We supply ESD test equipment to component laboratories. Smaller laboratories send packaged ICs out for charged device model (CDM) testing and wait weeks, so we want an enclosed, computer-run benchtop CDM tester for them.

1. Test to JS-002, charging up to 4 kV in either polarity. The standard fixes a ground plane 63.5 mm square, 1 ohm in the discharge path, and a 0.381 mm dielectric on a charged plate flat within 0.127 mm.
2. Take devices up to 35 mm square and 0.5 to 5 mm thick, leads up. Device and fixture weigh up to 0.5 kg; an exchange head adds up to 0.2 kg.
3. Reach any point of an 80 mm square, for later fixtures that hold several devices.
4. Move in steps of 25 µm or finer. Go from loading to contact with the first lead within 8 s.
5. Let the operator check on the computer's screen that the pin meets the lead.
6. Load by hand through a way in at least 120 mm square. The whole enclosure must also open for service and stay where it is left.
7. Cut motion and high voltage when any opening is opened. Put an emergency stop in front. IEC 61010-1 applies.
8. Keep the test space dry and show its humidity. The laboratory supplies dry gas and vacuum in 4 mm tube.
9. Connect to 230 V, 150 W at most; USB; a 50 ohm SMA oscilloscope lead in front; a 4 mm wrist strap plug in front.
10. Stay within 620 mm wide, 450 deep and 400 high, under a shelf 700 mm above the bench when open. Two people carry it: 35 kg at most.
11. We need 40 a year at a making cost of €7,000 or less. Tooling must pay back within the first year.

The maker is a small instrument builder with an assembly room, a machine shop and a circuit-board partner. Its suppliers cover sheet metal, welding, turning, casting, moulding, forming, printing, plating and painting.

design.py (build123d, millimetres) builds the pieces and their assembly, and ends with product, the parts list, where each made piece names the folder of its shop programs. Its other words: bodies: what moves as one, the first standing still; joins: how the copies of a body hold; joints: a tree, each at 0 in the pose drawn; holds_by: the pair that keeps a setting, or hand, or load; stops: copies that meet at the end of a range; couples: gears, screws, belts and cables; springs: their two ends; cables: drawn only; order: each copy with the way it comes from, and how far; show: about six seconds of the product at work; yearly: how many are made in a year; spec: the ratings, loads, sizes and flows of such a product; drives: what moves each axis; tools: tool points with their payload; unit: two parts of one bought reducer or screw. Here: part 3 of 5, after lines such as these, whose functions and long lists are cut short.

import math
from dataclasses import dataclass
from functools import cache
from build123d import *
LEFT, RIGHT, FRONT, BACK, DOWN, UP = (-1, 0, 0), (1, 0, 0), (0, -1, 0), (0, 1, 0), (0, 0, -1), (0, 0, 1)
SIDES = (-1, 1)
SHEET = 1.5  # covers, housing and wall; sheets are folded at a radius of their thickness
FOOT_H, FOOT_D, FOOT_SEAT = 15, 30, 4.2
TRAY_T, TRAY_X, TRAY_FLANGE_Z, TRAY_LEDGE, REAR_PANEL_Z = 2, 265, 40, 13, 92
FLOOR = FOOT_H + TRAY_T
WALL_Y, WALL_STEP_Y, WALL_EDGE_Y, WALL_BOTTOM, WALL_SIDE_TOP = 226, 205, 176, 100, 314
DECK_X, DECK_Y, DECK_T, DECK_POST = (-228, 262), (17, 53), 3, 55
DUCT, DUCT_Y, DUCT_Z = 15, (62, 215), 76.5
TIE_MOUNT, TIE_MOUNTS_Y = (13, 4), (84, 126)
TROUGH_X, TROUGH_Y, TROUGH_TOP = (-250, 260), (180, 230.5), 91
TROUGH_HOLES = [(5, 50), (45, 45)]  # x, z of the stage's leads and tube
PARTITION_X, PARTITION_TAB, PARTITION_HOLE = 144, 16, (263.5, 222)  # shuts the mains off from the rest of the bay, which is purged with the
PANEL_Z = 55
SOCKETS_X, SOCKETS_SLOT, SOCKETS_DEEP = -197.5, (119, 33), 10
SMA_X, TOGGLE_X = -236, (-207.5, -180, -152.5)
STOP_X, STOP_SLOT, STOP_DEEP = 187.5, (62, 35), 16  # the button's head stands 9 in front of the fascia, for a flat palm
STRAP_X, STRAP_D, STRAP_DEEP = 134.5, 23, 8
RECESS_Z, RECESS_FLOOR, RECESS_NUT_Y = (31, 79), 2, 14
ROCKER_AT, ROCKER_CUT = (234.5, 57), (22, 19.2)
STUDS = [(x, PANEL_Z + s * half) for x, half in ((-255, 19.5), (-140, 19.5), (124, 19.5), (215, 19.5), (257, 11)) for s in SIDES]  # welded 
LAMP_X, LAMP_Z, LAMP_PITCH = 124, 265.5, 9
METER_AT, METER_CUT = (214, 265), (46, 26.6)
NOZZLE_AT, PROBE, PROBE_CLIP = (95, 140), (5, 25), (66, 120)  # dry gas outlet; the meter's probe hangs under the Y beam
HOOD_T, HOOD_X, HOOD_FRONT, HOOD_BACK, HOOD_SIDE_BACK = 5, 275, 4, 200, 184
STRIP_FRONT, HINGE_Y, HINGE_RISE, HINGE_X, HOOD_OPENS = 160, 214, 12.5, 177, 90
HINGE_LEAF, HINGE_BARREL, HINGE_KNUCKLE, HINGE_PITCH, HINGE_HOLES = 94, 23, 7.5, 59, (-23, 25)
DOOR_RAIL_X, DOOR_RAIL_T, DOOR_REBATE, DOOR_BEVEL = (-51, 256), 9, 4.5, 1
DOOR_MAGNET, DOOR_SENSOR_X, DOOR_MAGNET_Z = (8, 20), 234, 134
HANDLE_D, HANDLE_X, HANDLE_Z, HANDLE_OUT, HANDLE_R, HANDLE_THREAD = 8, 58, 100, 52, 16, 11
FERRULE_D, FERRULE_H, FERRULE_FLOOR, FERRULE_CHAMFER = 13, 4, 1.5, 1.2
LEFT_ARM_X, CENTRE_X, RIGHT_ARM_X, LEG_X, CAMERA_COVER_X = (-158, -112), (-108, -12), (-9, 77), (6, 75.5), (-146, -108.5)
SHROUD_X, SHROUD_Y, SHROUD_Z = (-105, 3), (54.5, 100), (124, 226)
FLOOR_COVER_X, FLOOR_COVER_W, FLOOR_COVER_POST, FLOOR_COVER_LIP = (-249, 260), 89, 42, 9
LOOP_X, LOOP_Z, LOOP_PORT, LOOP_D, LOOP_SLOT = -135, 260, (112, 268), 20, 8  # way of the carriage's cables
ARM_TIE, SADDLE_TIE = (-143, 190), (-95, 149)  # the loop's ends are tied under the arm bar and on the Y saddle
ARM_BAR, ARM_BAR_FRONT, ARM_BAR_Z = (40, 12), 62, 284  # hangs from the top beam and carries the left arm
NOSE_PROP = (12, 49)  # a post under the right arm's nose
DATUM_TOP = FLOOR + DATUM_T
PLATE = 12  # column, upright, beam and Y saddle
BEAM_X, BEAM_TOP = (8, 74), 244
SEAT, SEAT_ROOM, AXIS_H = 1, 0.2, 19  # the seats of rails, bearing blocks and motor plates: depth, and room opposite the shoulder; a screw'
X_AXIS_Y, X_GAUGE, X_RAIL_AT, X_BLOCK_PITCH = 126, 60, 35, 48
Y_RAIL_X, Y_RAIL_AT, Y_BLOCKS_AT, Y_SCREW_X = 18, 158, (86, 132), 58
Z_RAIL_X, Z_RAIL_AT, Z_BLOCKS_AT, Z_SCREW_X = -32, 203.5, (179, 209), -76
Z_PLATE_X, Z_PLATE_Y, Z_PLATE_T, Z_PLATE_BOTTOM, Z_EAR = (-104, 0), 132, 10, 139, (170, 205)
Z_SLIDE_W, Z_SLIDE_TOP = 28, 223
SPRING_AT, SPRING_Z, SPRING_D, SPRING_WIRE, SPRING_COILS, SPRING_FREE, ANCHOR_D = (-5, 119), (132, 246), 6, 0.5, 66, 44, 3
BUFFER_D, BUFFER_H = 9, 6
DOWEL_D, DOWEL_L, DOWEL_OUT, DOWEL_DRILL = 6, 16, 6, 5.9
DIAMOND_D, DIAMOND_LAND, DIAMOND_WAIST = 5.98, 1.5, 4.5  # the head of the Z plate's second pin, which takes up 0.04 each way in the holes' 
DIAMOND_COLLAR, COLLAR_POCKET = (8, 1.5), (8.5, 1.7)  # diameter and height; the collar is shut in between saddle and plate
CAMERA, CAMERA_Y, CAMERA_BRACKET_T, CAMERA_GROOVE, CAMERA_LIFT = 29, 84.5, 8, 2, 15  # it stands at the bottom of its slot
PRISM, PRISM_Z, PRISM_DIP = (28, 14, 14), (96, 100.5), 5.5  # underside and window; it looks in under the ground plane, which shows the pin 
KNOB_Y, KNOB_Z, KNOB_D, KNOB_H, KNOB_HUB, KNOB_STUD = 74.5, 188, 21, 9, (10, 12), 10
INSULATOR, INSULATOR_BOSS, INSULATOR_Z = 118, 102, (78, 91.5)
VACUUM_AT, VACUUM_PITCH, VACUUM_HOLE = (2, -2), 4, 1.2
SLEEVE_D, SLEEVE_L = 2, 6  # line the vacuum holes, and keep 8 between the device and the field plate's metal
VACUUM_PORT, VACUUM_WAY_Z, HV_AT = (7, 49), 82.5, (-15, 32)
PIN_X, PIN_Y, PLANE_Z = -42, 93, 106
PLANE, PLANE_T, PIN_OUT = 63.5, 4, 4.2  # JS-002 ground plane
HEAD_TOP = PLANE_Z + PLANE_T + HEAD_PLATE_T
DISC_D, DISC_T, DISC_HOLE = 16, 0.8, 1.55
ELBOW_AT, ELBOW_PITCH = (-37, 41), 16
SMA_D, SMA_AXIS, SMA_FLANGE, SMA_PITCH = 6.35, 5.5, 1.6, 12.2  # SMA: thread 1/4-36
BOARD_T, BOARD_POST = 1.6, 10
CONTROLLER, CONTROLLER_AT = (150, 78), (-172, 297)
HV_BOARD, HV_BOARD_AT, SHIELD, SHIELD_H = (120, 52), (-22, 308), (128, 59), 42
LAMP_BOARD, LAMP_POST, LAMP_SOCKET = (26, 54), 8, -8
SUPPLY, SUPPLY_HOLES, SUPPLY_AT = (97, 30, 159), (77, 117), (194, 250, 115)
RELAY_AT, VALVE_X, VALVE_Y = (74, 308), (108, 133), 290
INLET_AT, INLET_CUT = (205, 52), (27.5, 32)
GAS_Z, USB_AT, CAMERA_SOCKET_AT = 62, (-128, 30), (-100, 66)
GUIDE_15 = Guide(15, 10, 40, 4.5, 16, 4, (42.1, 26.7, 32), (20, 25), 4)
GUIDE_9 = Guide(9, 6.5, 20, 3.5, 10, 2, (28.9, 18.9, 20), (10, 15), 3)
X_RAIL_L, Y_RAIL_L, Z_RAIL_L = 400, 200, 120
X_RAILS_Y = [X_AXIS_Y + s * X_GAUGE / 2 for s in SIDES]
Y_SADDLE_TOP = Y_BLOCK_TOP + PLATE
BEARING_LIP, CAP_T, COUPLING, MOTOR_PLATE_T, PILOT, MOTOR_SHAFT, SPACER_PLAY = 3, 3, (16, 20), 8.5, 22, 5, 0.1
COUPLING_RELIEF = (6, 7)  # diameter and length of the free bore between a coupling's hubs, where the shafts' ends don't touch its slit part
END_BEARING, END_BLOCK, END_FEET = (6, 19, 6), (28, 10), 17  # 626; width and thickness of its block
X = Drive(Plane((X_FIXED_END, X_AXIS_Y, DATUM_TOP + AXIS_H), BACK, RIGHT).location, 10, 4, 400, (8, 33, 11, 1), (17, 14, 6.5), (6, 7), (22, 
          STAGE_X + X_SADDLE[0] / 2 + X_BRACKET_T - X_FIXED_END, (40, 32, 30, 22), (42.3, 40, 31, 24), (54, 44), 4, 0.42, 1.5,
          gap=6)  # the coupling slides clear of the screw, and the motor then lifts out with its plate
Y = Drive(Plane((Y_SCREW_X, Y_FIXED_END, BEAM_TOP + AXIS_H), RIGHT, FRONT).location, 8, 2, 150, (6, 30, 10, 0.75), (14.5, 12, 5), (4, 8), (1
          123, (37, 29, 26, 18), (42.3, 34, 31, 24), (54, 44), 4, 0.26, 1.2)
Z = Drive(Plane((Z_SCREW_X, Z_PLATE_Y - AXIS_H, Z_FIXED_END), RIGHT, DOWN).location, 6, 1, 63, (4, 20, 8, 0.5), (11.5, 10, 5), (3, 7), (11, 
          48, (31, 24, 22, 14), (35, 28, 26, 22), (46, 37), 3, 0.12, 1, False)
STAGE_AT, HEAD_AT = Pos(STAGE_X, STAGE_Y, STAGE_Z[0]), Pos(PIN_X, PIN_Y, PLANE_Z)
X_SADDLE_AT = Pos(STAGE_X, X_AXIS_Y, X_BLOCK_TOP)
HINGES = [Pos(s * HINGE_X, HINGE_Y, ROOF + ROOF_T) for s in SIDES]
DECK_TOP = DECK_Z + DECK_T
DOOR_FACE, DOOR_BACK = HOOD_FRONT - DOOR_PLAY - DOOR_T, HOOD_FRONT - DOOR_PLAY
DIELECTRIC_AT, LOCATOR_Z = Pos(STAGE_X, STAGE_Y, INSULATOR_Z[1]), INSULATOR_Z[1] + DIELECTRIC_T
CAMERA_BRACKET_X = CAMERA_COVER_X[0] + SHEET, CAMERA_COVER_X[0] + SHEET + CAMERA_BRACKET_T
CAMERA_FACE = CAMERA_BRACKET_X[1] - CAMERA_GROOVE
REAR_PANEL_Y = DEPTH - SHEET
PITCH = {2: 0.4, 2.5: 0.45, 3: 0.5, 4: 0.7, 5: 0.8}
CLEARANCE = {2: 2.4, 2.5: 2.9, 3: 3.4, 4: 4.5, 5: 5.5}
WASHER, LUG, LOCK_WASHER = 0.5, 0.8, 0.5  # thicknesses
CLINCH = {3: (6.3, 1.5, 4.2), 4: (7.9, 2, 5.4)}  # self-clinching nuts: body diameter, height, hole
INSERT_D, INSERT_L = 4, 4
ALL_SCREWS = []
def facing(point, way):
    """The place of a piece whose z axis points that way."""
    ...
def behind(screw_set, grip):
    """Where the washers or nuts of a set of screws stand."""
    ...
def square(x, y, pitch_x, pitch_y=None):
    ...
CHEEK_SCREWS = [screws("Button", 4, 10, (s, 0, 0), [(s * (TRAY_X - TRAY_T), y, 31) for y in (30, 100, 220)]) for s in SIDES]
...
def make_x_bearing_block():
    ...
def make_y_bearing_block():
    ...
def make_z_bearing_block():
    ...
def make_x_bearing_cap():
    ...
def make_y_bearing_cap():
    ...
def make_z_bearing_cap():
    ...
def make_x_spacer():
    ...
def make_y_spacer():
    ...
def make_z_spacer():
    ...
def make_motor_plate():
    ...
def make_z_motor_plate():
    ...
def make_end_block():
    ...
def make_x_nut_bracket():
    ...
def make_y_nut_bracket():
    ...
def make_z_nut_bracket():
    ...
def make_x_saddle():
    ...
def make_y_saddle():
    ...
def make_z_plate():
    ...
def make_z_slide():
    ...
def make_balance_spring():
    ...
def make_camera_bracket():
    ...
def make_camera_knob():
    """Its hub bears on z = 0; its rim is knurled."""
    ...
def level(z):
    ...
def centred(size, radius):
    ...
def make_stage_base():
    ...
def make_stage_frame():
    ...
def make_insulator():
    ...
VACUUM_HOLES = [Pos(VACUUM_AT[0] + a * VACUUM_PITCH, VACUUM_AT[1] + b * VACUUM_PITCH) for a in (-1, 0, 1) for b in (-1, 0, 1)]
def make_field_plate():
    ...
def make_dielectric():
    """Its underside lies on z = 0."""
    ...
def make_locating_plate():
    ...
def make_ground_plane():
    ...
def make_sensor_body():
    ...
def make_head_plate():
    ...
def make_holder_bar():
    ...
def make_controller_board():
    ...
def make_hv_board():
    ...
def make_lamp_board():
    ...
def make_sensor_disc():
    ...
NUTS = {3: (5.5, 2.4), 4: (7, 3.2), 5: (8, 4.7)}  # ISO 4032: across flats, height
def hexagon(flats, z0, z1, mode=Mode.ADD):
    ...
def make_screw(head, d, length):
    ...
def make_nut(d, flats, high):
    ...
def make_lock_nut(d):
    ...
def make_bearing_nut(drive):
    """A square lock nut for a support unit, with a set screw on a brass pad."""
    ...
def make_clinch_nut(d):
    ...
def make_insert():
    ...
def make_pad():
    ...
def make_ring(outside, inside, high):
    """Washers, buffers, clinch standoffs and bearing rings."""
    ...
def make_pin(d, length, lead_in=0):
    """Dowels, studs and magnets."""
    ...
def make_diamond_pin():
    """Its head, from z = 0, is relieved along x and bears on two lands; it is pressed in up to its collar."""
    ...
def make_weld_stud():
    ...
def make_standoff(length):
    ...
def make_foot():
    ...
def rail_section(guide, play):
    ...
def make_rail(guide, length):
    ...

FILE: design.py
def make_guide_block(guide):
    length, steel, width = guide.block
    with BuildPart() as runner:
        block(about(0, steel), about(0, width), (guide.gap, guide.over))
        block(about(0, length), about(0, width - 0.6), (guide.gap, guide.over - 0.5))
        sweep_x(rail_section(guide, 0.05), about(0, length), CUT)
        threads([Pos(x, y, guide.over) for x, y in square(0, 0, *guide.holes)], 3, guide.deep, blind=False)
    return runner.part

def make_ball_screw(drive):
    d, length, _, _ = drive.journal
    with BuildPart() as screw:
        rod(HERE, drive.d, 0, drive.thread)  # the ball thread, at its major diameter
        rod(HERE, d, -length, 0)
        rod(HERE, drive.end[0], -length - drive.end[1], -length)
        if drive.floats:
            groove = drive.thread + END_BEARING[2]
            rod(HERE, END_BEARING[0], drive.thread, groove)
            rod(HERE, 5.7, groove, groove + 0.8)
            rod(HERE, END_BEARING[0], groove + 0.8, groove + 3)
        rims = screw.edges().filter_by(GeomType.CIRCLE).sort_by(Axis.Z)
        chamfer([rims[0], rims[-1]], 0.4)
    return screw.part


def make_ball_nut(drive):
    """The flange's seat lies on z = 0, the body below it."""
    body, length, flange_d, flange_t, flats, _, screw = drive.nut
    with BuildPart() as nut:
        rod(HERE, flange_d, 0, flange_t)
        block(about(0, flange_d), about(0, flats), (0, flange_t), Mode.INTERSECT)
        rod(HERE, body, flange_t - length, 0)
        chamfer(nut.edges().sort_by(Axis.Z)[0], 0.5)
        bore(HERE, drive.d + 0.1, -length, flange_t)
        for x, y in drive.nut_holes:
            bore(Pos(x, y), CLEARANCE[screw], 0, flange_t)
    return nut.part


def inner_ring_d(outside, inside):
    return round(inside + 0.32 * (outside - inside), 1)


def make_inner_ring(inside, outside, width):
    return make_ring(inner_ring_d(outside, inside), inside, width)


def make_outer_ring(inside, outside, width):
    return make_ring(outside, inner_ring_d(outside, inside) + 0.1, width)


def make_circlip():
    with BuildPart() as clip:
        rod(HERE, 8.4, 0, 0.7)
        block(about(0, 6), (-5.5, 0), (0, 0.7))
        bore(HERE, 5.7, 0, 0.7)
        block(about(0, 1.5), (-6, 0), (0, 0.7), CUT)
    return clip.part


def make_coupling(drive):
    """A slit coupling with a clamp screw in each hub; the motor's end lies on z = 0."""
    d, length = COUPLING
    with BuildPart() as coupling:
        rod(HERE, d, 0, length)
        chamfer(coupling.edges().filter_by(GeomType.CIRCLE), 0.4)
        bore(HERE, MOTOR_SHAFT, 0, length - drive.end[1])
        bore(HERE, drive.end[0], length - drive.end[1], length)
        bore(HERE, COUPLING_RELIEF[0], *about(length / 2, COUPLING_RELIEF[1]))
        for k, z in enumerate((7, 9, 11, 13)):
            block(about(0, d), sorted((3.5 * (-1) ** (k + 1), d * (-1) ** k)), about(z, 0.5), CUT)
        for z in (3.3, length - 3.3):
            block((0, d), about(0, 0.8), about(z, 7), CUT)
            bore(facing((5.3, 0, z), BACK), 4, 3, d)
    return coupling.part


def make_motor(drive):
    side, length, pitch, _ = drive.motor
    with BuildPart() as motor:
        block(about(0, side), about(0, side), (-length, 0))
        chamfer(motor.edges().filter_by(Axis.Z), 4)
        rod(HERE, PILOT, 0, 2)
        block((0, side / 2 + 5), about(0, 16), (-length, 7 - length))  # keyed socket
        block((side / 2, side), about(0, 13.5), (1.2 - length, 5.8 - length), CUT)
        bore(HERE, MOTOR_SHAFT + 0.1, 2, 2 - length)
        threads([Pos(x, y) for x, y in square(0, 0, pitch)], 3, 4.5, blind=False)
    return motor.part


def make_motor_shaft(drive):
    with BuildPart() as shaft:
        rod(HERE, MOTOR_SHAFT, 2.1 - drive.motor[1], drive.motor[3])
        chamfer(shaft.edges().sort_by(Axis.Z)[-1], 0.3)
        block(about(0, 5), (2, 3), (drive.motor[3] - 15, drive.motor[3]), CUT)
    return shaft.part


def sensor_case(size, holes, seat):
    with BuildPart() as case:
        sweep_z(centred(size[:2], 1), (0, size[2]))
        for x in holes:
            bore(Pos(x, 0), 3.2, 0, size[2])
            bore(Pos(x, 0), 6, seat, size[2])
    return case.part


def make_limit_sensor():
    return sensor_case(LIMIT, [LIMIT_HOLE], LIMIT_SEAT)


def make_reed_case():
    return sensor_case(REED, about(0, REED_PITCH), REED_SEAT)


def make_spring_anchor():
    with BuildPart() as anchor:
        hexagon(5.5, 0, 3)
        rod(HERE, ANCHOR_D, -6, 16)
        bore(Pos(0, 0, 13) * Rot(90, 0, 0), 1.2, -2, 2)  # takes the spring's hook
    return anchor.part


def make_hinge_leaf():
    """The hood's leaf with its barrel; the pin lies along x over the origin."""
    span = about(0, HINGE_LEAF)
    with BuildPart() as leaf:
        sweep_x(outline([(-31, 0), (-1, 0), (-1, HINGE_RISE), (-7.5, 21.2), (-31, 4.5)], [0, 0, 0, 0, 1.5]), span)
        rod(facing((0, 0, HINGE_RISE), RIGHT), HINGE_BARREL, *span)
        sweep_x(panel((0, HINGE_RISE - 1.5), (HINGE_RISE, HINGE_RISE + 8.5)), about(0, 30))  # meets the base's tongue when open
        bore(facing((0, 0, HINGE_RISE), RIGHT), 8.1, *span)
        for x in about(0, HINGE_PITCH):
            sweep_z(panel(about(x, 20), (-40, -13), 2), (5, 30), CUT)
            bore(Pos(x, HINGE_HOLES[0]), CLEARANCE[5], 0, 5)
    return leaf.part


def make_hinge_base():
    half = HINGE_LEAF / 2 + 0.2
    with BuildPart() as base:
        sweep_z(panel(about(0, 2 * (half + HINGE_KNUCKLE)), (12.5, 33), 2), (0, 5))
        block(about(0, 30), (6, 14), (0, 1.5))
        for span in (half, half + HINGE_KNUCKLE), (-half - HINGE_KNUCKLE, -half):
            sweep_x(outline([(2, 0), (30, 0), (30, 5), (6, 21), (2, HINGE_RISE)]), span)
            rod(facing((0, 0, HINGE_RISE), RIGHT), HINGE_BARREL, *span)
            bore(facing((0, 0, HINGE_RISE), RIGHT), 8, *span)
        for x in about(0, HINGE_PITCH):
            bore(Pos(x, HINGE_HOLES[1]), CLEARANCE[5], 0, 5)
    return base.part


def make_hinge_pin():
    """The pin with its metal cap, along z."""
    end = HINGE_LEAF / 2 + 0.2 + HINGE_KNUCKLE
    with BuildPart() as pin:
        with BuildSketch(Plane.XZ):
            Polygon((0, -end), (4, -end), (4, end), (10.5, end), (10.5, end + 1.5), (6, end + 5), (5, end + 8), (0, end + 8), align=None)
        revolve(axis=Axis.Z)
    return pin.part


def make_toggle():
    """The case seats behind the panel on z = 0."""
    with BuildPart() as toggle:
        block(about(0, 7.9), about(0, 13.2), (-9.7, 0))
        rod(HERE, 6, 0, 9)
        with Locations(Pos(0, 0, 7) * Rot(-7, 0, 0)):
            Cone(1.1, 1.5, 11.5, align=STANDING)
            with Locations((0, 0, 11.5)):
                Sphere(1.55)
        for y in (-4.7, 0, 4.7):
            block(about(0, 2), about(y, 0.8), (-13.9, -9.7))
    return toggle.part


def make_stop_body():
    with BuildPart() as body:
        rod(HERE, 20, 0, 5)
        rod(HERE, 16, -10, 0)
        rod(HERE, 15.4, -28, -10)
        for x, y in square(0, 0, 7):
            block(about(x, 2.8), about(y, 0.5), (-34, -28))
        bore(HERE, 12.1, 5, -4)
    return body.part


def make_stop_head():
    with BuildPart() as head:
        with BuildSketch(Plane.XZ):
            with BuildLine():
                Polyline((0, 27), (0, 0), (6, 0), (6, 13), (14, 13), (15, 15), (15, 22))
                RadiusArc((15, 22), (12, 25.5), -4)
                RadiusArc((12, 25.5), (0, 27), -49)
            make_face()
        revolve(axis=Axis.Z)
    return head.part


def make_rocker():
    (wide, high) = (v - 0.1 for v in ROCKER_CUT)
    with BuildPart() as switch:
        sweep_z(centred((24, 21), 1), (0, 2))
        block(about(0, wide), about(0, high), (-12.5, 0))
        block(about(0, 20), about(0, 17), (1, 2), CUT)
        sweep_x(outline([(-8, 1), (8, 1), (8, 2.3), (0, 3), (-8, 5.5)]), about(0, 19))
        for s in SIDES:  # snap wedges
            sweep_x(outline([(s * high / 2, -TRAY_T), (s * (high / 2 + 0.6), -TRAY_T - 0.2), (s * high / 2, -8)]), about(0, 9))
        for x, y in square(0, 3.5, 11, 7):
            block(about(x, 4.8), about(y, 0.8), (-20, -12.5))
    return switch.part


def make_bulkhead(collar, thread, way):
    """A panel fitting: its collar (diameter, height) seats on z = 0, its thread (diameter, length) goes through the panel."""
    with BuildPart() as fitting:
        rod(HERE, collar[0], 0, collar[1])
        chamfer(fitting.edges().sort_by(Axis.Z)[-1], 0.6)
        rod(HERE, thread[0], -thread[1], 0)
        bore(HERE, way, collar[1], -thread[1])
    return fitting.part


def make_camera_socket():
    with BuildPart() as socket_body:
        add(make_bulkhead((26, 2), (22, 20), 4))
        rod(HERE, 4, -20, 2)
        block(about(0, 12.5), about(0, 11.3), (-8, 2), CUT)  # USB-B
    return socket_body.part


def make_sma_bulkhead():
    with BuildPart() as adapter:
        hexagon(8, -2, 0)
        rod(HERE, SMA_D, -8, 17)
        bore(HERE, 4.6, 17, 15)
    return adapter.part


def make_sma_plug():
    """Its nut's floor bears on the jack's end at z = 0."""
    with BuildPart() as plug:
        hexagon(8, -4.5, 2.5)
        rod(HERE, 5, 2.5, 8)
        bore(HERE, SMA_D, -4.5, 0)
        bore(HERE, 3.6, 1, 8)
    return plug.part


def sma_flange(pitch):
    sweep_z(oblong(0, 0, pitch + 4.4, 5.8), (0, SMA_FLANGE))
    for x in about(0, pitch):
        bore(Pos(x, 0), CLEARANCE[2], 0, SMA_FLANGE)


def make_sma_jack():
    with BuildPart() as jack:
        sma_flange(SMA_PITCH)
        block(about(0, 7), about(0, 7), (0, SMA_AXIS + 3.3))
        rod(facing((0, 0, SMA_AXIS), FRONT), SMA_D, 0, 12)
        rod(HERE, 4, -3.5, 0)  # insulator and sprung contact, which takes the tail of the pin's socket
        rod(HERE, 1.3, -4, 0)
        bore(HERE, 0.9, -4, -1)
    return jack.part


def make_sma_elbow():
    with BuildPart() as elbow:
        sma_flange(ELBOW_PITCH)
        rod(HERE, 7.6, 0, SMA_AXIS + 3.8)
        for turn in (45, 135):
            rod(Rot(0, 0, turn) * facing((0, 0, SMA_AXIS), RIGHT), SMA_D, 0, 12)
    return elbow.part


def make_pogo_pin():
    """Socket and sprung plunger, from the ground plane's face."""
    with BuildPart() as pin:
        rod(HERE, 1.5, 0, PLANE_T + 1)
        rod(HERE, 0.9, 0.6 - PIN_OUT, PLANE_T + 3.5)
        with Locations((0, 0, -PIN_OUT)):
            Cone(0.2, 0.45, 0.6, align=STANDING)
    return pin.part


def make_camera():
    """Its mounting hole lies on the origin and faces -x; the lens points down, and the prism at its end looks across at the pin."""
    lens, (length, width, high), (low, window) = Pos(CAMERA / 2, CAMERA_Y - KNOB_Y), PRISM, (z - KNOB_Z for z in PRISM_Z)
    prism, nose = lens * Rot(0, 0, math.degrees(math.atan2(PIN_Y - CAMERA_Y, PIN_X - CAMERA_FACE - CAMERA / 2))), 9
    with BuildPart() as camera:
        sweep_z(lens * centred(CAMERA, 0.5), (-15, 22))
        rod(lens, 22, -44, -15)
        rod(lens, width - 2, low + high, -44)
        sweep_z(prism * panel((nose - length, nose), about(0, width), 1), (low, low + high))  # prism and lamp
        bore(prism * Pos(nose, 0, window) * Rot(0, 90 + PRISM_DIP, 0), 7, -1, 1)
        threads([facing((0, 0, 0), LEFT)], 4, 6, blind=False)
    return camera.part


def make_meter():
    wide, high = (v - 0.1 for v in METER_CUT)
    with BuildPart() as meter:
        sweep_z(centred((50, 29), 1.5), (0, 1.5))
        block(about(0, wide), about(0, high), (-14, 0))
        for s in SIDES:  # snap wedges
            sweep_y(outline([(s * wide / 2, -SHEET), (s * (wide / 2 + 0.6), -SHEET - 0.2), (s * wide / 2, -8)]), about(0, 8))
    return meter.part


def make_inlet():
    with BuildPart() as inlet:
        sweep_z(centred((31, 36), 2), (0, 3))
        sweep_z(oblong(0, 0, 50, 11), (0, 3))
        sweep_z(centred((INLET_CUT[0] - 0.4, INLET_CUT[1] - 0.4), 1.5), (-24, 0))
        sweep_z(outline([(-12, -3), (12, -3), (12, 8), (7, 13), (-7, 13), (-12, 8)]), (-14, 3), CUT)
        block(about(0, 22), (-14, -6.5), (2, 3), CUT)  # fuse drawer
        for x, y in (-7, 3), (0, 7), (7, 3):
            block(about(x, 2), about(y, 4), (-14, 0))
            block(about(x, 0.8), about(y, 4.8), (-32, -24))
        with Locations((-20, 0, 3), (20, 0, 3)):
            CounterSinkHole(1.7, 3.36, 3, 90)
    return inlet.part


def make_supply():
    """Its base lies on y = 0, with the terminals at the top."""
    wide, thick, high = SUPPLY
    with BuildPart() as supply:
        block(about(0, wide), (0, thick), about(0, high))
        block(about(0, wide - 4), (12, thick), (high / 2 - 17, high / 2), CUT)
        for k in range(7):
            rod(facing(((k - 3) * 9.5, 12, high / 2 - 8), BACK), 6.5, 0, 3)
        with BuildSketch(Plane.XZ.offset(-thick)):
            with Locations((0, -10)):
                with GridLocations(9, 40, 9, 3):
                    SlotOverall(32, 3, rotation=90)
        extrude(amount=1, mode=CUT)
        threads([facing((x, 0, z), FRONT) for x, z in square(0, 0, *SUPPLY_HOLES)], 3, 3, blind=False)
    return supply.part


def make_relay():
    with BuildPart() as relay:
        sweep_z(centred((30, 57), 2), (0, 4))
        block(about(0, 30), about(0, 42), (4, 22))
        block(about(0, 13), about(0, 40), (22, 48))
        for y in about(0, 50):
            bore(Pos(0, y), CLEARANCE[3], 0, 4)
    return relay.part


def make_valve():
    port = facing((0, 0, GAS_Z - FLOOR), BACK)
    with BuildPart() as valve:
        sweep_z(centred((18, 24), 2), (0, GAS_Z - FLOOR + 8))
        rod(port, 10, -18, 18)
        bore(port, 4.2, -18, 18)
        threads([facing((0, y, 0), DOWN) for y in about(0, 14)], 3, 6, blind=False)
    return valve.part


def make_air_elbow():
    tube = facing((0, 0, 12), RIGHT)
    with BuildPart() as elbow:
        hexagon(8, 0, 4)
        rod(HERE, 5, -4, 0)
        rod(HERE, 9, 4, 17)
        rod(tube, 9.5, 0, 18.5)
        bore(tube, 4.2, 18.5, 3.5)
        bore(tube, 2.5, 0, 4)
        bore(HERE, 2.5, -4, 12)
    return elbow.part


def make_set_screw():
    with BuildPart() as screw:
        rod(HERE, 3, -4, 0)
        hexagon(1.5, -1.5, 0, CUT)
    return screw.part


def make_lug(d):
    """A ring terminal; its barrel points along y."""
    with BuildPart() as lug:
        rod(HERE, d + 3.5, 0, LUG)
        block(about(0, 3.4), (0, 7), (0, LUG))
        rod(facing((0, 0, 1.9), BACK), 3.8, 5.5, 10)
        bore(facing((0, 0, 1.9), BACK), 2.6, 5.5, 10)
        bore(HERE, d + 0.3, 0, LUG)
    return lug.part


def make_clip():
    """A P-clip; its screw stands on the origin and its cable runs along x."""
    loop = facing((0, -10, 3.7), RIGHT)
    with BuildPart() as clip:
        block(about(0, 10), (-10, 5), (0, CLIP_T))
        rod(loop, 7.4, -5, 5)
        bore(loop, 5, -5, 5)
        bore(HERE, CLEARANCE[3], 0, CLIP_T)
    return clip.part


def make_tie_mount():
    """It sticks on z = 0; a cable tie passes under its bridge."""
    side, high = TIE_MOUNT
    with BuildPart() as mount:
        sweep_z(centred(side, 1.5), (0, 1.5))
        sweep_z(centred(7, 1), (0, high))
        block(about(0, 7), about(0, 3.2), (1.5, high - 1.1), CUT)
    return mount.part


def make_grommet(hole, t=SHEET):
    """For a sheet from z = 0 to t."""
    with BuildPart() as grommet:
        rod(HERE, hole + 3, -1.5, t + 1.5)
        bore(HERE, hole + 4, 0, t)
        rod(HERE, hole, 0, t)
        bore(HERE, hole - 3, -1.5, t + 1.5)
    return grommet.part


# ---- Assembly
def each(piece, places):
    return [place * piece for place in places]


def fitted(head, d, length):
    return each(make_screw(head, d, length), [seat for s in ALL_SCREWS if (s.head, s.d, s.length) == (head, d, length) for seat in s.seats])


def bearing_places(drive):
    return [drive.at * Pos(0, 0, -k * drive.bearing[1]) for k in (1, 2)]


def lock_place(drive):
    return drive.at * Pos(0, 0, drive.lock_at)


def motor_place(drive):
    return drive.at * Pos(0, 0, drive.motor_at)


def on_fascia(x, y):
    return facing((x, y, PANEL_Z), FRONT)


def on_rear_panel(x, z):
    return Plane((x, REAR_PANEL_Y, z), LEFT, BACK).location


def inside(place, thickness):
    """Where the nut of a panel fitting stands."""
    return place * Pos(0, 0, -thickness) * Rot(180, 0, 0)


SOCKETS_FLOOR, STOP_FLOOR, STRAP_FLOOR = TRAY_T + SOCKETS_DEEP, TRAY_T + STOP_DEEP, TRAY_T + STRAP_DEEP
END_PLACES = [drive.at * Pos(0, 0, drive.thread) for drive in (X, Y)]
HANDLE_PLACES = [facing((s * HANDLE_X, HOOD_FRONT, HANDLE_Z), FRONT) for s in SIDES]
UNION_PLACES = [on_rear_panel(x, GAS_Z) for x in VALVE_X] + [facing((NOZZLE_AT[0], WALL_Y, NOZZLE_AT[1]), FRONT)]
DOWEL_PLACES = [Pos(x, y, z) for z in (DATUM_TOP - DOWEL_OUT, BEAM_TOP - PLATE + DOWEL_OUT - DOWEL_L) for x, y in PORTAL_DOWELS]
Z_DOWEL_AT, DIAMOND_AT = [facing((x, Z_PLATE_Y + Z_PLATE_T - DOWEL_OUT, Z_JOINT_Z), BACK) for x in Z_DOWELS_X]  # the lands stand square to the line of the two pins
HEAD_PLUG_AT = facing((ELBOW_AT[0] - 12, ELBOW_AT[1], HEAD_TOP + SMA_AXIS), LEFT)
FASCIA_PLUG_AT = facing((SMA_X, SOCKETS_FLOOR + RECESS_FLOOR + 8, PANEL_Z), BACK)
LINK_PLUGS = [JACK_AT * facing((0, -12, SMA_AXIS), FRONT), facing((ELBOW_AT[0], ELBOW_AT[1] + 12, HEAD_TOP + SMA_AXIS), BACK)]
CAMERA_AT = Pos(CAMERA_FACE, KNOB_Y, KNOB_Z)
HV_LUG_AT = STAGE_AT * lug_place((*HV_AT, level(LUG_SEAT)), DOWN, BACK)
LOOP_TIES = [Plane((*ARM_TIE, ARM_BAR_Z - ARM_BAR[1] / 2), RIGHT, DOWN).location, Pos(*SADDLE_TIE, Y_SADDLE_TOP)]
PROBE_AT = PROBE_CLIP_AT * facing((5, -10, 3.7), LEFT)
RAIL_WASHERS = [place for s in (LOWER_RAIL_SCREWS, UPPER_RAIL_SCREWS) for place in behind(s, DOOR_RAIL_T - 3 + HOOD_T)]

if __name__ == "__main__":
    assembly = Compound(children=[
        Location() * make_base_tray(),  # Base tray-1
        Location() * make_left_cheek(),  # Left cheek-1
        Location() * make_right_cheek(),  # Right cheek-1
        Location() * make_left_post(),  # Left post-1
        Location() * make_right_post(),  # Right post-1
        Location() * make_top_beam(),  # Top beam-1
        Location() * make_top_plate(),  # Top plate-1
        Location() * make_rear_housing(),  # Rear housing-1
        Location() * make_chamber_wall(),  # Chamber wall-1
        Location() * make_wall_skirt(),  # Wall skirt-1
        Location() * make_front_lip(),  # Front lip-1
        Location() * make_front_deck(),  # Front deck-1
        Location() * make_floor_cover(),  # Floor cover-1
        Location() * make_cable_trough(),  # Cable trough-1
        Location() * make_wire_duct(),  # Wire duct-1
        Location() * make_socket_recess(),  # Socket recess-1
        Location() * make_stop_recess(),  # Stop recess-1
        Location() * make_switch_box(),  # Switch box-1
        Location() * make_partition(),  # Partition-1
        *each(make_band_clamp(), BAND_PLACES),  # Band clamp
        *each(make_foot(), [Pos(x, y, FOOT_H) for x, y in FRONT_FEET + REAR_FEET]),  # Foot
        *each(make_weld_stud(), [facing((x, TRAY_T, z), BACK) for x, z in STUDS]),  # Fascia stud
        *each(make_standoff(FLOOR_COVER_POST), [Pos(x, y, DATUM_TOP) for x, y in FLOOR_COVER_POSTS] + DOOR_REED_POSTS + [Pos(*NOSE_PROP, BEAM_TOP)]),  # Standoff
        *each(make_standoff(DECK_POST), [Pos(x, y, DATUM_TOP) for x, y in DECK_POSTS]),  # Deck standoff
        *each(make_clip(), [Pos(x, y, DECK_TOP) for x, y in DECK_POSTS[:2]] + [PROBE_CLIP_AT]),  # Cable clip
        *each(make_tie_mount(), [Pos(DUCT / 2 - TRAY_X, y, DUCT_Z + DUCT / 2) for y in TIE_MOUNTS_Y] + LOOP_TIES),  # Tie mount
        *each(make_grommet(10), [facing((x, TROUGH_Y[1], z), FRONT) for x, z in TROUGH_HOLES] + [facing((PARTITION_X, *PARTITION_HOLE), LEFT)]),  # Small grommet
        *each(make_grommet(LOOP_D), [facing((LOOP_X, WALL_Y, LOOP_Z), BACK), facing((CENTRE_X[0], *LOOP_PORT), RIGHT)]),  # Large grommet
        DECK_GROMMET_AT * make_grommet(DECK_GROMMET_D, DECK_T),  # Deck grommet-1

        *each(make_toggle(), [on_fascia(x, SOCKETS_FLOOR + RECESS_FLOOR) for x in TOGGLE_X]),  # Toggle switch
        *each(make_nut(6, 8, 2), [on_fascia(x, SOCKETS_FLOOR) for x in TOGGLE_X]),  # Toggle nut
        on_fascia(SMA_X, SOCKETS_FLOOR + RECESS_FLOOR) * make_sma_bulkhead(),  # Scope socket-1
        on_fascia(SMA_X, SOCKETS_FLOOR) * make_nut(SMA_D, 8, 2),  # Scope socket nut-1
        on_fascia(STRAP_X, STRAP_FLOOR) * make_bulkhead((10, 4), (8, 16), 4),  # Wrist strap socket-1
        inside(on_fascia(STRAP_X, STRAP_FLOOR), RECESS_FLOOR) * make_nut(8, 10, 2.5),  # Wrist strap socket nut-1
        on_fascia(STOP_X, STOP_FLOOR) * make_stop_body(),  # Stop button body-1
        on_fascia(STOP_X, STOP_FLOOR) * make_stop_head(),  # Stop button head-1
        inside(on_fascia(STOP_X, STOP_FLOOR), RECESS_FLOOR) * make_ring(20, 16, 4),  # Stop button nut-1
        facing((ROCKER_AT[0], 0, ROCKER_AT[1]), FRONT) * make_rocker(),  # Power switch-1
        facing((METER_AT[0], WALL_Y, METER_AT[1]), FRONT) * make_meter(),  # Humidity meter-1

        PROBE_AT * make_pin(*PROBE, 0.5),  # Humidity probe-1

        Location() * make_hood_shell(),  # Hood shell-1
        Location() * make_left_hood_side(),  # Left hood side-1
        Location() * make_right_hood_side(),  # Right hood side-1
        Location() * make_hood_strip(),  # Hood strip-1
        Location() * make_clamp_bar(),  # Clamp bar-1
        Location() * make_door(),  # Door-1
        Location() * make_door_grip(),  # Door grip-1
        Location() * make_lower_door_rail(),  # Lower door rail-1
        Location() * make_upper_door_rail(),  # Upper door rail-1
        facing((0, HOOD_FRONT - FERRULE_FLOOR, HANDLE_Z), FRONT) * make_handle(),  # Handle-1
        *each(make_ferrule(), HANDLE_PLACES),  # Ferrule
        *each(make_ring(9, 4.3, 0.8), [inside(p, HOOD_T) for p in HANDLE_PLACES]),  # Washer M4
        *each(make_hinge_base(), HINGES),  # Hinge base
        *each(make_hinge_leaf(), HINGES),  # Hinge leaf
        *each(make_hinge_pin(), [p * facing((0, 0, HINGE_RISE), (-s, 0, 0)) for p, s in zip(HINGES, SIDES)]),  # Hinge pin
        *each(make_reed_case(), [HOOD_REED_AT, DOOR_REED_AT]),  # Interlock sensor
        HOOD_MAGNET_AT * make_reed_case(),  # Hood magnet-1
        facing((DOOR_SENSOR_X - DOOR_MAGNET[1] / 2, DOOR_FACE - DOOR_MAGNET[0] / 2, DOOR_MAGNET_Z), RIGHT) * make_pin(*DOOR_MAGNET),  # Door magnet-1
        *each(make_insert(), DOOR_INSERTS + SIDE_INSERTS),  # Insert

        Location() * make_left_arm_cover(),  # Left arm cover-1
        Location() * make_right_arm_cover(),  # Right arm cover-1
        Location() * make_centre_cover(),  # Centre cover-1
        Location() * make_leg_cover(),  # Leg cover-1
        Location() * make_camera_cover(),  # Camera cover-1
        Location() * make_head_shroud(),  # Head shroud-1
        Location() * make_cable_tray(),  # Cable tray-1
        Location() * make_arm_bar(),  # Arm bar-1
        Location() * make_arm_spacer(),  # Arm spacer-1
        motor_place(Z) * Pos(0, 0, -Z.motor[1]) * make_pad(),  # Cover pad-1

        Location() * make_datum_plate(),  # Datum plate-1
        Location() * make_column(),  # Column-1
        Location() * make_upright(),  # Upright-1
        Location() * make_y_beam(),  # Y beam-1
        *each(make_pin(DOWEL_D, DOWEL_L, 0.5), DOWEL_PLACES + [Z_DOWEL_AT]),  # Dowel
        DIAMOND_AT * make_diamond_pin(),  # Diamond pin-1
        *each(make_rail(GUIDE_15, X_RAIL_L), [Pos(X_RAIL_AT, y, DATUM_TOP - SEAT) for y in X_RAILS_Y]),  # X rail
        *each(make_guide_block(GUIDE_15), [Pos(x, y, DATUM_TOP - SEAT) for x, y in X_BLOCKS]),  # X guide block
        Pos(Y_RAIL_X, Y_RAIL_AT, BEAM_TOP - SEAT) * Rot(0, 0, 90) * make_rail(GUIDE_15, Y_RAIL_L),  # Y rail-1
        *each(make_guide_block(GUIDE_15), [Pos(Y_RAIL_X, y, BEAM_TOP - SEAT) * Rot(0, 0, 90) for y in Y_BLOCKS_AT]),  # Y guide block
        Plane((Z_RAIL_X, Z_PLATE_Y + SEAT, Z_RAIL_AT), UP, FRONT).location * make_rail(GUIDE_9, Z_RAIL_L),  # Z rail-1
        *each(make_guide_block(GUIDE_9), [Plane((Z_RAIL_X, Z_PLATE_Y + SEAT, z), UP, FRONT).location for z in Z_BLOCKS_AT]),  # Z guide block
        *each(make_ring(BUFFER_D, 4.2, BUFFER_H), X_BUFFERS + Y_BUFFERS + Z_BUFFERS),  # Buffer
        *each(make_limit_sensor(), X_LIMITS + Y_LIMITS + Z_LIMITS),  # Limit sensor
        X_SADDLE_AT * make_x_saddle(),  # X saddle-1
        Location() * make_y_saddle(),  # Y saddle-1
        Location() * make_z_plate(),  # Z plate-1
        Location() * make_z_slide(),  # Z slide-1

        X.at * make_ball_screw(X),  # X ball screw-1
        X.at * Pos(0, 0, X.nut_at) * make_ball_nut(X),  # X ball nut-1
        X.at * Pos(0, 0, X.nut_at) * make_x_nut_bracket(),  # X nut bracket-1
        X.at * make_x_bearing_block(),  # X bearing block-1
        X.at * make_x_bearing_cap(),  # X bearing cap-1
        *each(make_inner_ring(X.journal[0], *X.bearing), bearing_places(X)),  # X bearing inner ring
        *each(make_outer_ring(X.journal[0], *X.bearing), bearing_places(X)),  # X bearing outer ring
        lock_place(X) * make_x_spacer(),  # X spacer-1
        lock_place(X) * Rot(180, 0, 0) * make_bearing_nut(X),  # X lock nut-1
        X.at * Pos(0, 0, -X.journal[1] - COUPLING[1]) * make_coupling(X),  # X coupling-1
        motor_place(X) * make_motor(X),  # X motor-1
        motor_place(X) * make_motor_shaft(X),  # X motor shaft-1

        Y.at * make_ball_screw(Y),  # Y ball screw-1
        Y.at * Pos(0, 0, Y.nut_at) * make_ball_nut(Y),  # Y ball nut-1
        Y.at * Pos(0, 0, Y.nut_at) * make_y_nut_bracket(),  # Y nut bracket-1
        Y.at * make_y_bearing_block(),  # Y bearing block-1
        Y.at * make_y_bearing_cap(),  # Y bearing cap-1
        *each(make_inner_ring(Y.journal[0], *Y.bearing), bearing_places(Y)),  # Y bearing inner ring
        *each(make_outer_ring(Y.journal[0], *Y.bearing), bearing_places(Y)),  # Y bearing outer ring
        lock_place(Y) * make_y_spacer(),  # Y spacer-1
        lock_place(Y) * Rot(180, 0, 0) * make_bearing_nut(Y),  # Y lock nut-1
        Y.at * Pos(0, 0, -Y.journal[1] - COUPLING[1]) * make_coupling(Y),  # Y coupling-1
        motor_place(Y) * make_motor(Y),  # Y motor-1
        motor_place(Y) * make_motor_shaft(Y),  # Y motor shaft-1

        Z.at * make_ball_screw(Z),  # Z ball screw-1
        Z.at * Pos(0, 0, Z.nut_at) * make_ball_nut(Z),  # Z ball nut-1
        Z.at * Pos(0, 0, Z.nut_at) * make_z_nut_bracket(),  # Z nut bracket-1
        Z.at * make_z_bearing_block(),  # Z bearing block-1
        Z.at * make_z_bearing_cap(),  # Z bearing cap-1
        *each(make_inner_ring(Z.journal[0], *Z.bearing), bearing_places(Z)),  # Z bearing inner ring
        *each(make_outer_ring(Z.journal[0], *Z.bearing), bearing_places(Z)),  # Z bearing outer ring
        lock_place(Z) * make_z_spacer(),  # Z spacer-1
        lock_place(Z) * Rot(180, 0, 0) * make_bearing_nut(Z),  # Z lock nut-1
        Z.at * Pos(0, 0, -Z.journal[1] - COUPLING[1]) * make_coupling(Z),  # Z coupling-1
        motor_place(Z) * make_motor(Z),  # Z motor-1
        motor_place(Z) * make_motor_shaft(Z),  # Z motor shaft-1
        *each(make_motor_plate(), [motor_place(X), motor_place(Y)]),  # Motor plate
        motor_place(Z) * make_z_motor_plate(),  # Z motor plate-1
        *each(make_end_block(), END_PLACES),  # End block
        *each(make_inner_ring(*END_BEARING), END_PLACES),  # End bearing inner ring
        *each(make_outer_ring(*END_BEARING), END_PLACES),  # End bearing outer ring
        *each(make_circlip(), [p * Pos(0, 0, END_BEARING[2] + 0.05) for p in END_PLACES]),  # Circlip
        *each(make_spring_anchor(), [facing((SPRING_AT[0], Z_PLATE_Y, SPRING_Z[1]), FRONT), Plane((Z_RAIL_X + Z_SLIDE_W / 2, SPRING_AT[1], SPRING_Z[0]), BACK, RIGHT).location]),  # Spring anchor
        Pos(*SPRING_AT, SPRING_Z[0] + ANCHOR_D / 2) * make_balance_spring(),  # Balance spring-1
        Location() * make_camera_bracket(),  # Camera bracket-1
        CAMERA_AT * make_camera(),  # Camera-1
        facing((CAMERA_BRACKET_X[0], KNOB_Y, KNOB_Z), LEFT) * make_camera_knob(),  # Camera knob-1

        STAGE_AT * make_stage_base(),  # Stage base-1
        STAGE_AT * make_stage_frame(),  # Stage frame-1
        STAGE_AT * make_insulator(),  # Insulator-1
        STAGE_AT * make_field_plate(),  # Field plate-1
        *each(make_ring(SLEEVE_D, VACUUM_HOLE, SLEEVE_L), [STAGE_AT * p * Pos(0, 0, level(INSULATOR_Z[1]) - SLEEVE_L) for p in VACUUM_HOLES]),  # Vacuum sleeve
        DIELECTRIC_AT * make_dielectric(),  # Dielectric-1
        STAGE_AT * make_locating_plate(),  # Locating plate-1
        STAGE_AT * Pos(*VACUUM_PORT, level(INSULATOR_Z[0])) * Rot(180, 0, 0) * make_air_elbow(),  # Vacuum elbow-1
        STAGE_AT * facing((VACUUM_PORT[0], INSULATOR / 2, level(VACUUM_WAY_Z)), BACK) * make_set_screw(),  # Vacuum plug-1
        HV_LUG_AT * make_lug(3),  # High voltage lug-1

        HEAD_AT * make_ground_plane(),  # Ground plane-1
        HEAD_AT * make_head_plate(),  # Head plate-1
        HEAD_AT * make_sensor_body(),  # Sensor body-1
        HEAD_AT * Pos(0, 0, PLANE_T - DISC_T) * make_sensor_disc(),  # Sensor disc-1
        HEAD_AT * make_pogo_pin(),  # Pogo pin-1
        JACK_AT * make_sma_jack(),  # Sensor jack-1
        ELBOW_PLACE * make_sma_elbow(),  # Head elbow-1
        *each(make_sma_plug(), [HEAD_PLUG_AT, FASCIA_PLUG_AT]),  # Coaxial plug
        *each(make_sma_plug(), LINK_PLUGS),  # Link plug
        *each(make_standoff(SHROUD_Z[0] - HEAD_TOP), [Pos(x, y, HEAD_TOP) for x, y in SHROUD_POSTS]),  # Shroud standoff
        Location() * make_holder_bar(),  # Holder bar-1

        Pos(*CONTROLLER_AT, BOARD_Z) * make_controller_board(),  # Controller board-1
        Pos(*HV_BOARD_AT, BOARD_Z) * make_hv_board(),  # High voltage board-1
        facing((LAMP_X, WALL_Y + LAMP_POST + BOARD_T, LAMP_Z), FRONT) * make_lamp_board(),  # Lamp board-1
        *each(make_ring(4.2, 3, BOARD_POST), [Pos(x, y, FOOT_H) for x, y in CONTROLLER_POSTS + HV_POSTS]),  # Board standoff
        *each(make_ring(4.2, 3, LAMP_POST), [facing((x, WALL_Y, z), BACK) for x, z in LAMP_POSTS]),  # Lamp standoff
        Location() * make_hv_shield(),  # High voltage shield-1
        Location() * make_supply_bracket(),  # Supply bracket-1
        Pos(*SUPPLY_AT) * make_supply(),  # Power supply-1
        Pos(*RELAY_AT, FLOOR) * make_relay(),  # Safety relay-1
        *each(make_valve(), [Pos(x, VALVE_Y, FLOOR) for x in VALVE_X]),  # Solenoid valve
        *each(make_bulkhead((15, 8), (12, 16), 4.2), UNION_PLACES),  # Gas union
        *each(make_nut(12, 14, 4), [inside(p, t) for p, t in zip(UNION_PLACES, (TRAY_T, TRAY_T, SHEET))]),  # Gas union nut
        on_rear_panel(*CAMERA_SOCKET_AT) * make_camera_socket(),  # Camera socket-1
        inside(on_rear_panel(*CAMERA_SOCKET_AT), TRAY_T) * make_nut(22, 25, 4),  # Camera socket nut-1
        on_rear_panel(*INLET_AT) * make_inlet(),  # Mains inlet-1
        *each(make_pin(4, 8), [place * Pos(0, 0, -t) for _, t, place in EARTH_POINTS.values()]),  # Earth stud
        *each(make_lug(4), EARTH_LUGS.values()),  # Earth lug
        *each(make_ring(8, 4.3, LOCK_WASHER), [lug * Pos(0, 0, LUG) for lug in EARTH_LUGS.values()]),  # Toothed washer

        *each(make_nut(3, *NUTS[3]), [facing((x, RECESS_NUT_Y, z), BACK) for x, z in STUDS]),  # Nut M3
        *each(make_ring(7, 3.2, WASHER), RAIL_WASHERS + behind(SUPPLY_SCREWS, 0)),  # Washer M3
        *each(make_lock_nut(3), [washer * Pos(0, 0, WASHER) for washer in RAIL_WASHERS]),  # Lock nut M3
        *each(make_clinch_nut(3), [place for _, place in CLINCH_NUTS[3]]),  # Clinch nut M3
        *each(make_clinch_nut(4), [place for _, place in CLINCH_NUTS[4]]),  # Clinch nut M4
        *each(make_nut(4, *NUTS[4]), [lug * Pos(0, 0, LUG + LOCK_WASHER) for *_, lug in EARTH_POINTS.values()]),  # Nut M4
        *each(make_nut(5, *NUTS[5]), behind(REAR_FOOT_SCREWS, FOOT_SEAT + TRAY_T)),  # Nut M5
        *fitted("Button", 3, 5),  # Button screw M3x5
        *fitted("Button", 3, 6),  # Button screw M3x6
        *fitted("Button", 3, 8),  # Button screw M3x8
        *fitted("Button", 3, 10),  # Button screw M3x10
        *fitted("Button", 4, 6),  # Button screw M4x6
        *fitted("Button", 4, 8),  # Button screw M4x8
        *fitted("Button", 4, 10),  # Button screw M4x10
        *fitted("Button", 4, 12),  # Button screw M4x12
        *fitted("Button", 4, 16),  # Button screw M4x16
        *fitted("Button", 5, 10),  # Button screw M5x10
        *fitted("Button", 5, 12),  # Button screw M5x12
        *fitted("Button", 5, 16),  # Button screw M5x16
        *fitted("Button", 5, 20),  # Button screw M5x20
        *fitted("Cap", 2, 5),  # Cap screw M2x5
        *fitted("Cap", 2, 8),  # Cap screw M2x8
        *fitted("Cap", 3, 10),  # Cap screw M3x10
        *fitted("Cap", 3, 12),  # Cap screw M3x12
        *fitted("Cap", 3, 16),  # Cap screw M3x16
        *fitted("Cap", 4, 12),  # Cap screw M4x12
        *fitted("Cap", 4, 16),  # Cap screw M4x16
        *fitted("Cap", 4, 20),  # Cap screw M4x20
        *fitted("Cap", 4, 35),  # Cap screw M4x35
        *fitted("Cap", 4, 40),  # Cap screw M4x40
        *fitted("Cap", 5, 16),  # Cap screw M5x16
        *fitted("Countersunk", 3, 6),  # Countersunk screw M3x6
        *fitted("Countersunk", 3, 8),  # Countersunk screw M3x8
        *fitted("Countersunk", 3, 12),  # Countersunk screw M3x12
        *fitted("Countersunk", 3, 14),  # Countersunk screw M3x14
        *fitted("Countersunk", 4, 12),  # Countersunk screw M4x12
        *fitted("Countersunk", 4, 16),  # Countersunk screw M4x16
        *fitted("Nylon", 2.5, 4),  # Nylon screw M2.5x4
        *fitted("Nylon", 2.5, 8),  # Nylon screw M2.5x8
    ])


# ---- Product
def made(material, finish, *names, **more):
    return {name: {"folder": name.lower().replace(" ", "_"), "material": material, "finish": finish, **more} for name in names}


def bought(what, material, finish, grams, *thread_list, **more):
    return {"bought": what, "material": material, "finish": finish, "grams": grams, **({"threads": list(thread_list)} if thread_list else {}), **more}


def thread(male, d, start, end, pitch=None):
    """start and end: points, or heights on the piece's z axis."""
    start, end = ([*p] if isinstance(p, tuple) else [0, 0, p] for p in (start, end))
    return {"male": male, "d": d, "pitch": pitch or PITCH[d], "from": start, "to": end}


def n(name, *numbers):
    return [f"{name}-{k}" for k in numbers or (1,)]


def upto(name, last, first=1):
    return n(name, *range(first, last + 1))


def ones(*names):
    return [f"{name}-1" for name in names]


def standoff_entry(length, grams):
    return bought(f"hexagon standoff M3 x {length}, male and female", "steel 11SMn30", "zinc steel", grams, thread(True, 3, 0, -6), thread(False, 3, length, length - 7.5))


def guide_entries(axis, guide, length, grams):
    what = f"profile rail and carriage miniature {guide.width}, standard, {length} long"
    holes = [thread(False, 3, (x, y, guide.over), (x, y, guide.over - guide.deep)) for x, y in square(0, 0, *guide.holes)]
    return {f"{axis} rail": bought(what, "bearing steel", "ground steel", grams[0]), f"{axis} guide block": bought(what, "bearing steel", "ground steel", grams[1], *holes)}


def drive_entries(axis, drive, frame, grams):
    d, length, threaded, pitch = drive.journal
    screw = f"ball screw and nut {drive.d} x {drive.lead}, thread {drive.thread} long"
    bearing = f"angular contact ball bearing {d} x {drive.bearing[0]} x {drive.bearing[1]}, matched"
    motor = f"NEMA stepper motor {frame}, {drive.motor[0]:.0f} x {drive.motor[1]}, D shaft 5, {drive.torque} N m, {drive.amps} A"
    return {f"{axis} ball screw": bought(screw, "bearing steel", "bright steel", grams[0], thread(True, d, -length, threaded - length, pitch)),
            f"{axis} ball nut": bought(screw, "bearing steel", "grey steel", grams[1]),
            f"{axis} bearing inner ring": bought(bearing, "bearing steel", "ground steel", grams[2] * 0.3),
            f"{axis} bearing outer ring": bought(bearing, "bearing steel", "ground steel", grams[2] * 0.7),
            f"{axis} lock nut": bought(f"bearing lock nut M{d} x {pitch} for a ball screw's support unit, {drive.lock[1]} across flats, with set screw", "steel C45", "blackened steel",
                                       grams[4], thread(False, d, 0, drive.lock[2], pitch)),
            f"{axis} coupling": bought(f"slit clamp coupling 16 x 20, bores {MOTOR_SHAFT} and {drive.end[0]}, relieved between the hubs", "aluminium", "aluminium", 9),
            f"{axis} motor": bought(motor, "laminated steel", "black paint", grams[3], *(thread(False, 3, (x, y, 0), (x, y, -4.5)) for x, y in square(0, 0, drive.motor[2]))),
            f"{axis} motor shaft": bought(motor, "stainless steel 303", "ground steel", 9)}


CREAM, COVER_CREAM, CLEAR = "#e6e2d2 paint", "#d9d9cf paint", "clear"
ALUMINIUM, SHEET_ALUMINIUM, STEEL, STAINLESS, ACETAL = "aluminium 6061-T6", "aluminium 5052-H32", "steel DC01", "stainless steel 304", "acetal (POM)"
HINGE = "spring-balanced torque hinge 110 long, barrel 23, spring 1.8 N m, friction 2 N m, with a stop at 90 degrees"  # the hood asks 2.5 to 4.4 N m of the pair
STOP_BUTTON, SMA = "latching emergency stop switch, mushroom 30, hole 16, 2 NC, 5 A", 0.706

PIECES = {
    **made(STEEL, CREAM, "Base tray", "Rear housing"),
    **made("structural steel S355", "#c4c1b2 paint", "Floor cover"),
    **made(STEEL, "black paint", "Cable trough"),
    **made(STEEL, "zinc steel", "Supply bracket", "High voltage shield", "Cable tray", "Partition"),
    **made("mild steel S235", CREAM, "Clamp bar"),
    **made(ALUMINIUM, CREAM, "Left cheek", "Right cheek", "Left post", "Right post", "Top plate", "Hood strip", "Front deck"),
    **made(SHEET_ALUMINIUM, COVER_CREAM, "Left arm cover", "Right arm cover", "Centre cover", "Leg cover", "Camera cover", "Head shroud"),
    **made(STAINLESS, "stainless steel", "Chamber wall", "Wall skirt", "Front lip"),
    **made(STAINLESS, "chrome", "Handle"),
    **made("stainless steel 303", "stainless steel", "Ferrule", "X spacer", "Y spacer", "Z spacer"),
    **made("stainless steel 303", "stainless steel", "Camera knob", threads=[thread(True, 4, -KNOB_STUD, -2)]),
    **made("acrylic", CLEAR, "Hood shell", "Left hood side", "Right hood side", "Door"),
    **made(ALUMINIUM, "#1a1a1c anodised aluminium", "Socket recess"),  # bare under its nuts, so that it earths the scope socket
    **made(ACETAL, "black plastic", "Stop recess", "Door grip", "Lower door rail", "Upper door rail", "Band clamp"),
    **made("PC V0", "black plastic", "Switch box"),
    **made(ACETAL, "white plastic", "Insulator"),
    **made("aluminium 6063-T6", "aluminium", "Top beam", "Holder bar", "Arm bar", "Arm spacer"),
    **made("PVC", "#b9bbbd plastic", "Wire duct"),
    **made(ALUMINIUM, "aluminium", "Datum plate", "Column", "Upright", "Y beam", "Y saddle", "Z plate", "Z slide", "Camera bracket", "Head plate", "Motor plate", "Z motor plate",
           "End block", *(f"{axis} {piece}" for axis in "XYZ" for piece in ("bearing block", "bearing cap", "nut bracket"))),
    **made(ALUMINIUM, "#2a2a2e anodised aluminium", "X saddle", "Stage base"),
    **made("PVC", "#94939a plastic", "Stage frame"),  # puts 20 of creepage between the field plate and the earthed base
    **made("brass C360", "gold", "Ground plane", "Sensor body", "Field plate"),
    **made("FR4", "#7d4a48 plastic", "Dielectric"),  # unclad, of permittivity 4.7 (JS-002)
    **made("phenolic laminate", "#c8741c plastic", "Locating plate"),
    **made("spring steel", "spring steel", "Balance spring"),
    **made("FR4", "green plastic", "Controller board", "High voltage board", "Lamp board", "Sensor disc"),
    **guide_entries("X", GUIDE_15, X_RAIL_L, (424, 59)), **guide_entries("Y", GUIDE_15, Y_RAIL_L, (212, 59)), **guide_entries("Z", GUIDE_9, Z_RAIL_L, (46, 16)),
    **drive_entries("X", X, 17, (250, 150, 12, 275, 7)), **drive_entries("Y", Y, 17, (64, 19, 6, 215, 4)), **drive_entries("Z", Z, 14, (17, 14, 2, 130, 3)),
    "End bearing inner ring": {"bought": "BEARING 626"}, "End bearing outer ring": {"bought": "BEARING 626"},
    "Circlip": bought("shaft circlip DIN 471 6 x 0.7, groove 5.7 x 0.8", "spring steel", "blackened steel", 0.14, flexible=True),
    "Buffer": bought("urethane buffer sleeve 9 x 6 on a steel core", "rubber", "#b8762a plastic", 1.2),
    "Limit sensor": bought("inductive proximity sensor, flat, 24 V, NPN, normally closed, with JST ZH plug", "PBT", "black plastic", 4),
    "Spring anchor": bought("spring anchor M3 x 16, with cross hole", "stainless steel", "stainless steel", 1.5, thread(True, 3, 0, -6)),
    "Dowel": {"bought": f"ISO2338 {DOWEL_D}x{DOWEL_L}"},
    "Diamond pin": bought(f"diamond locating pin, hardened, shank {DOWEL_D} s6 x {DOWEL_L - DOWEL_OUT}, collar {DIAMOND_COLLAR[0]} x {DIAMOND_COLLAR[1]}, head {DIAMOND_D}",
                          "tool steel", "ground steel", 3.4),
    "Foot": bought("rubber foot 30 x 15, screw hole M5, 21 kg", "rubber", "black rubber", 11),
    "Fascia stud": bought("weld stud M3 x 16, ISO 13918 PT, steel 4.8, copper plated", "mild steel S235", "copper", 0.8, thread(True, 3, 2, 16)),
    "Earth stud": {"bought": "STUD M4x8"}, "Insert": {"bought": f"INSERT M3x{INSERT_L}"}, "Cover pad": {"bought": "FOOT 10x5"},
    **{f"Clinch nut M{d}": {"bought": f"CLINCH M{d}"} for d in CLINCH},  # nuts and studs in stainless sheet are of the hardened kind
    "Board standoff": {"bought": f"STANDOFF M3x{BOARD_POST}"}, "Lamp standoff": {"bought": f"STANDOFF M3x{LAMP_POST}"},
    "Standoff": standoff_entry(FLOOR_COVER_POST, 9), "Deck standoff": standoff_entry(DECK_POST, 12), "Shroud standoff": standoff_entry(SHROUD_Z[0] - HEAD_TOP, 2),
    "Cable clip": bought("nylon P-clip 5 mm, 10 wide, M3", "PA6", "white plastic", 0.5),
    "Tie mount": bought("self-adhesive cable tie mount 13 x 13", "PA6", "white plastic", 0.4),
    "Vacuum sleeve": bought(f"alumina tube {SLEEVE_D} x {VACUUM_HOLE}, {SLEEVE_L} long", "ceramic", "white plastic", 0.05),
    "Small grommet": bought("rubber grommet 10 x 7 x 1.5", "rubber", "black rubber", 0.4), "Large grommet": bought("rubber grommet 20 x 17 x 1.5, slit", "rubber", "black rubber", 0.9),
    "Deck grommet": bought("rubber grommet 8 x 5 x 3, slit", "rubber", "black rubber", 0.3),
    "Toggle switch": bought("miniature toggle switch, bush M6, one changeover, 3 A 250 V", "brass", "chrome", 4.4, thread(True, 6, 0.5, 9, 0.75)),
    "Toggle nut": bought("panel nut M6 x 0.75", "brass", "nickel plated", 0.4, thread(False, 6, 0, 2, 0.75)),
    "Scope socket": bought("SMA bulkhead adapter, jack to jack, 50 ohm", "brass", "gold", 5, thread(True, SMA_D, 0.5, 17, SMA), thread(True, SMA_D, -2, -8, SMA)),
    "Scope socket nut": bought("panel nut 1/4-36", "brass", "gold", 0.4, thread(False, SMA_D, 0, 2, SMA)),
    "Coaxial plug": bought("SMA cable plug, 50 ohm", "stainless steel", "stainless steel", 3, thread(False, SMA_D, -4.5, 0, SMA)),
    "Link plug": bought("SMA cable plug, 50 ohm, gilded", "brass", "gold", 3, thread(False, SMA_D, -4.5, 0, SMA)),
    "Sensor jack": bought("SMA right-angle flange jack, 50 ohm", "brass", "gold", 5, thread(True, SMA_D, (0, -5, SMA_AXIS), (0, -12, SMA_AXIS), SMA)),
    "Head elbow": bought("SMA right-angle flange adapter, jack to jack, 50 ohm", "brass", "gold", 7,
                         *(thread(True, SMA_D, (s * 3.5, 3.5, SMA_AXIS), (s * 8.49, 8.49, SMA_AXIS), SMA) for s in SIDES)),
    "Pogo pin": bought("spring contact probe 0.9 in its socket, 1.1 N", "beryllium copper", "gold", 0.1),
    "Wrist strap socket": bought("banana socket 4 mm, bare metal, M8", "brass", "nickel plated", 6, thread(True, 8, -0.5, -16, 0.75)),
    "Wrist strap socket nut": bought("panel nut M8 x 0.75", "brass", "nickel plated", 0.8, thread(False, 8, 0, 2.5, 0.75)),
    "Stop button body": bought(STOP_BUTTON, "PA6", "black plastic", 10, thread(True, 16, -0.5, -10, 1)), "Stop button head": bought(STOP_BUTTON, "PA6", "#d8101c plastic", 6),
    "Stop button nut": bought("fixing ring M16 x 1", "PA6", "grey plastic", 1.5, thread(False, 16, 0, 4, 1)),
    "Power switch": bought("rectangular rocker switch 21 x 24, cut-out 19.2 x 22, 2-pole, 6 A 250 V", "PA6", "black plastic", 6.5),
    "Humidity meter": bought("panel hygrometer 50 x 29, snap-in, 5 V, for a probe on a lead", "ABS", "#56547a plastic", 18),
    "Humidity probe": bought("humidity probe 5 x 25, with lead and plug", "ABS", "black plastic", 1),
    "Hinge base": bought(HINGE, "zinc die-cast", "#2b2a31 paint", 110), "Hinge leaf": bought(HINGE, "zinc die-cast", "#2b2a31 paint", 190),
    "Hinge pin": bought(HINGE, "stainless steel", "grey steel", 50),
    "Interlock sensor": bought("magnetic safety reed switch, 24 V 0.4 A, with JST ZH plug", "ABS", "black plastic", 5),
    "Hood magnet": bought("actuating magnet in a case 28 x 8 x 7", "ABS", "black plastic", 5), "Door magnet": {"bought": "MAGNET {}x{}".format(*DOOR_MAGNET)},
    "Camera": bought("USB camera 29 x 29, 5 V 2 W, with lens tube, lamp and side-view prism", "aluminium", "#a09f98 paint", 125, thread(False, 4, (0, 0, 0), (6, 0, 0))),
    "Camera socket": bought("USB feed-through socket M22", "PA6", "black plastic", 12, thread(True, 22, -0.5, -20, 1)),
    "Camera socket nut": bought("panel nut M22 x 1", "PA6", "black plastic", 1.5, thread(False, 22, 0, 4, 1)),
    "Vacuum elbow": bought("push-in elbow M5, 4 mm tube, swivelling, 10 bar", "PBT", "black plastic", 4, thread(True, 5, 0, -4)), "Vacuum plug": {"bought": "ISO4026 M3x4"},
    "Gas union": bought("push-in bulkhead union M12, 4 mm tube, 10 bar", "brass", "nickel plated", 16, thread(True, 12, -0.5, -16, 1)),
    "Gas union nut": bought("panel nut M12 x 1", "brass", "nickel plated", 2, thread(False, 12, 0, 4, 1)),
    "Solenoid valve": bought("solenoid valve 3/2, 24 V 0.5 W, 4 mm tube, vacuum to 7 bar", "aluminium", "grey plastic", 60,
                             *(thread(False, 3, (0, y, 0), (0, y, 6)) for y in about(0, 14))),
    "Power supply": bought("caged switching power supply 230 V to 24 V, 6.5 A, 150 W", "aluminium", "aluminium", 480,
                           *(thread(False, 3, (x, 0, z), (x, 3, z)) for x, z in square(0, 0, *SUPPLY_HOLES))),
    "Safety relay": bought("force-guided safety relay 24 V 6 A, 3 NO + 1 NC, in its socket", "PBT", "#d8b21c plastic", 65),
    "Mains inlet": bought("IEC appliance inlet C14, 10 A, with T2.5 A fuse, screwed, 4.8 mm tabs", "PA6", "black plastic", 18),
    "Earth lug": bought("crimp ring lug M4, bare", "copper", "tinned", 0.55), "High voltage lug": bought("crimp ring lug M3, bare", "copper", "tinned", 0.5),
    "Toothed washer": bought("toothed lock washer DIN 6797 M4", "spring steel", "zinc steel", 0.13),
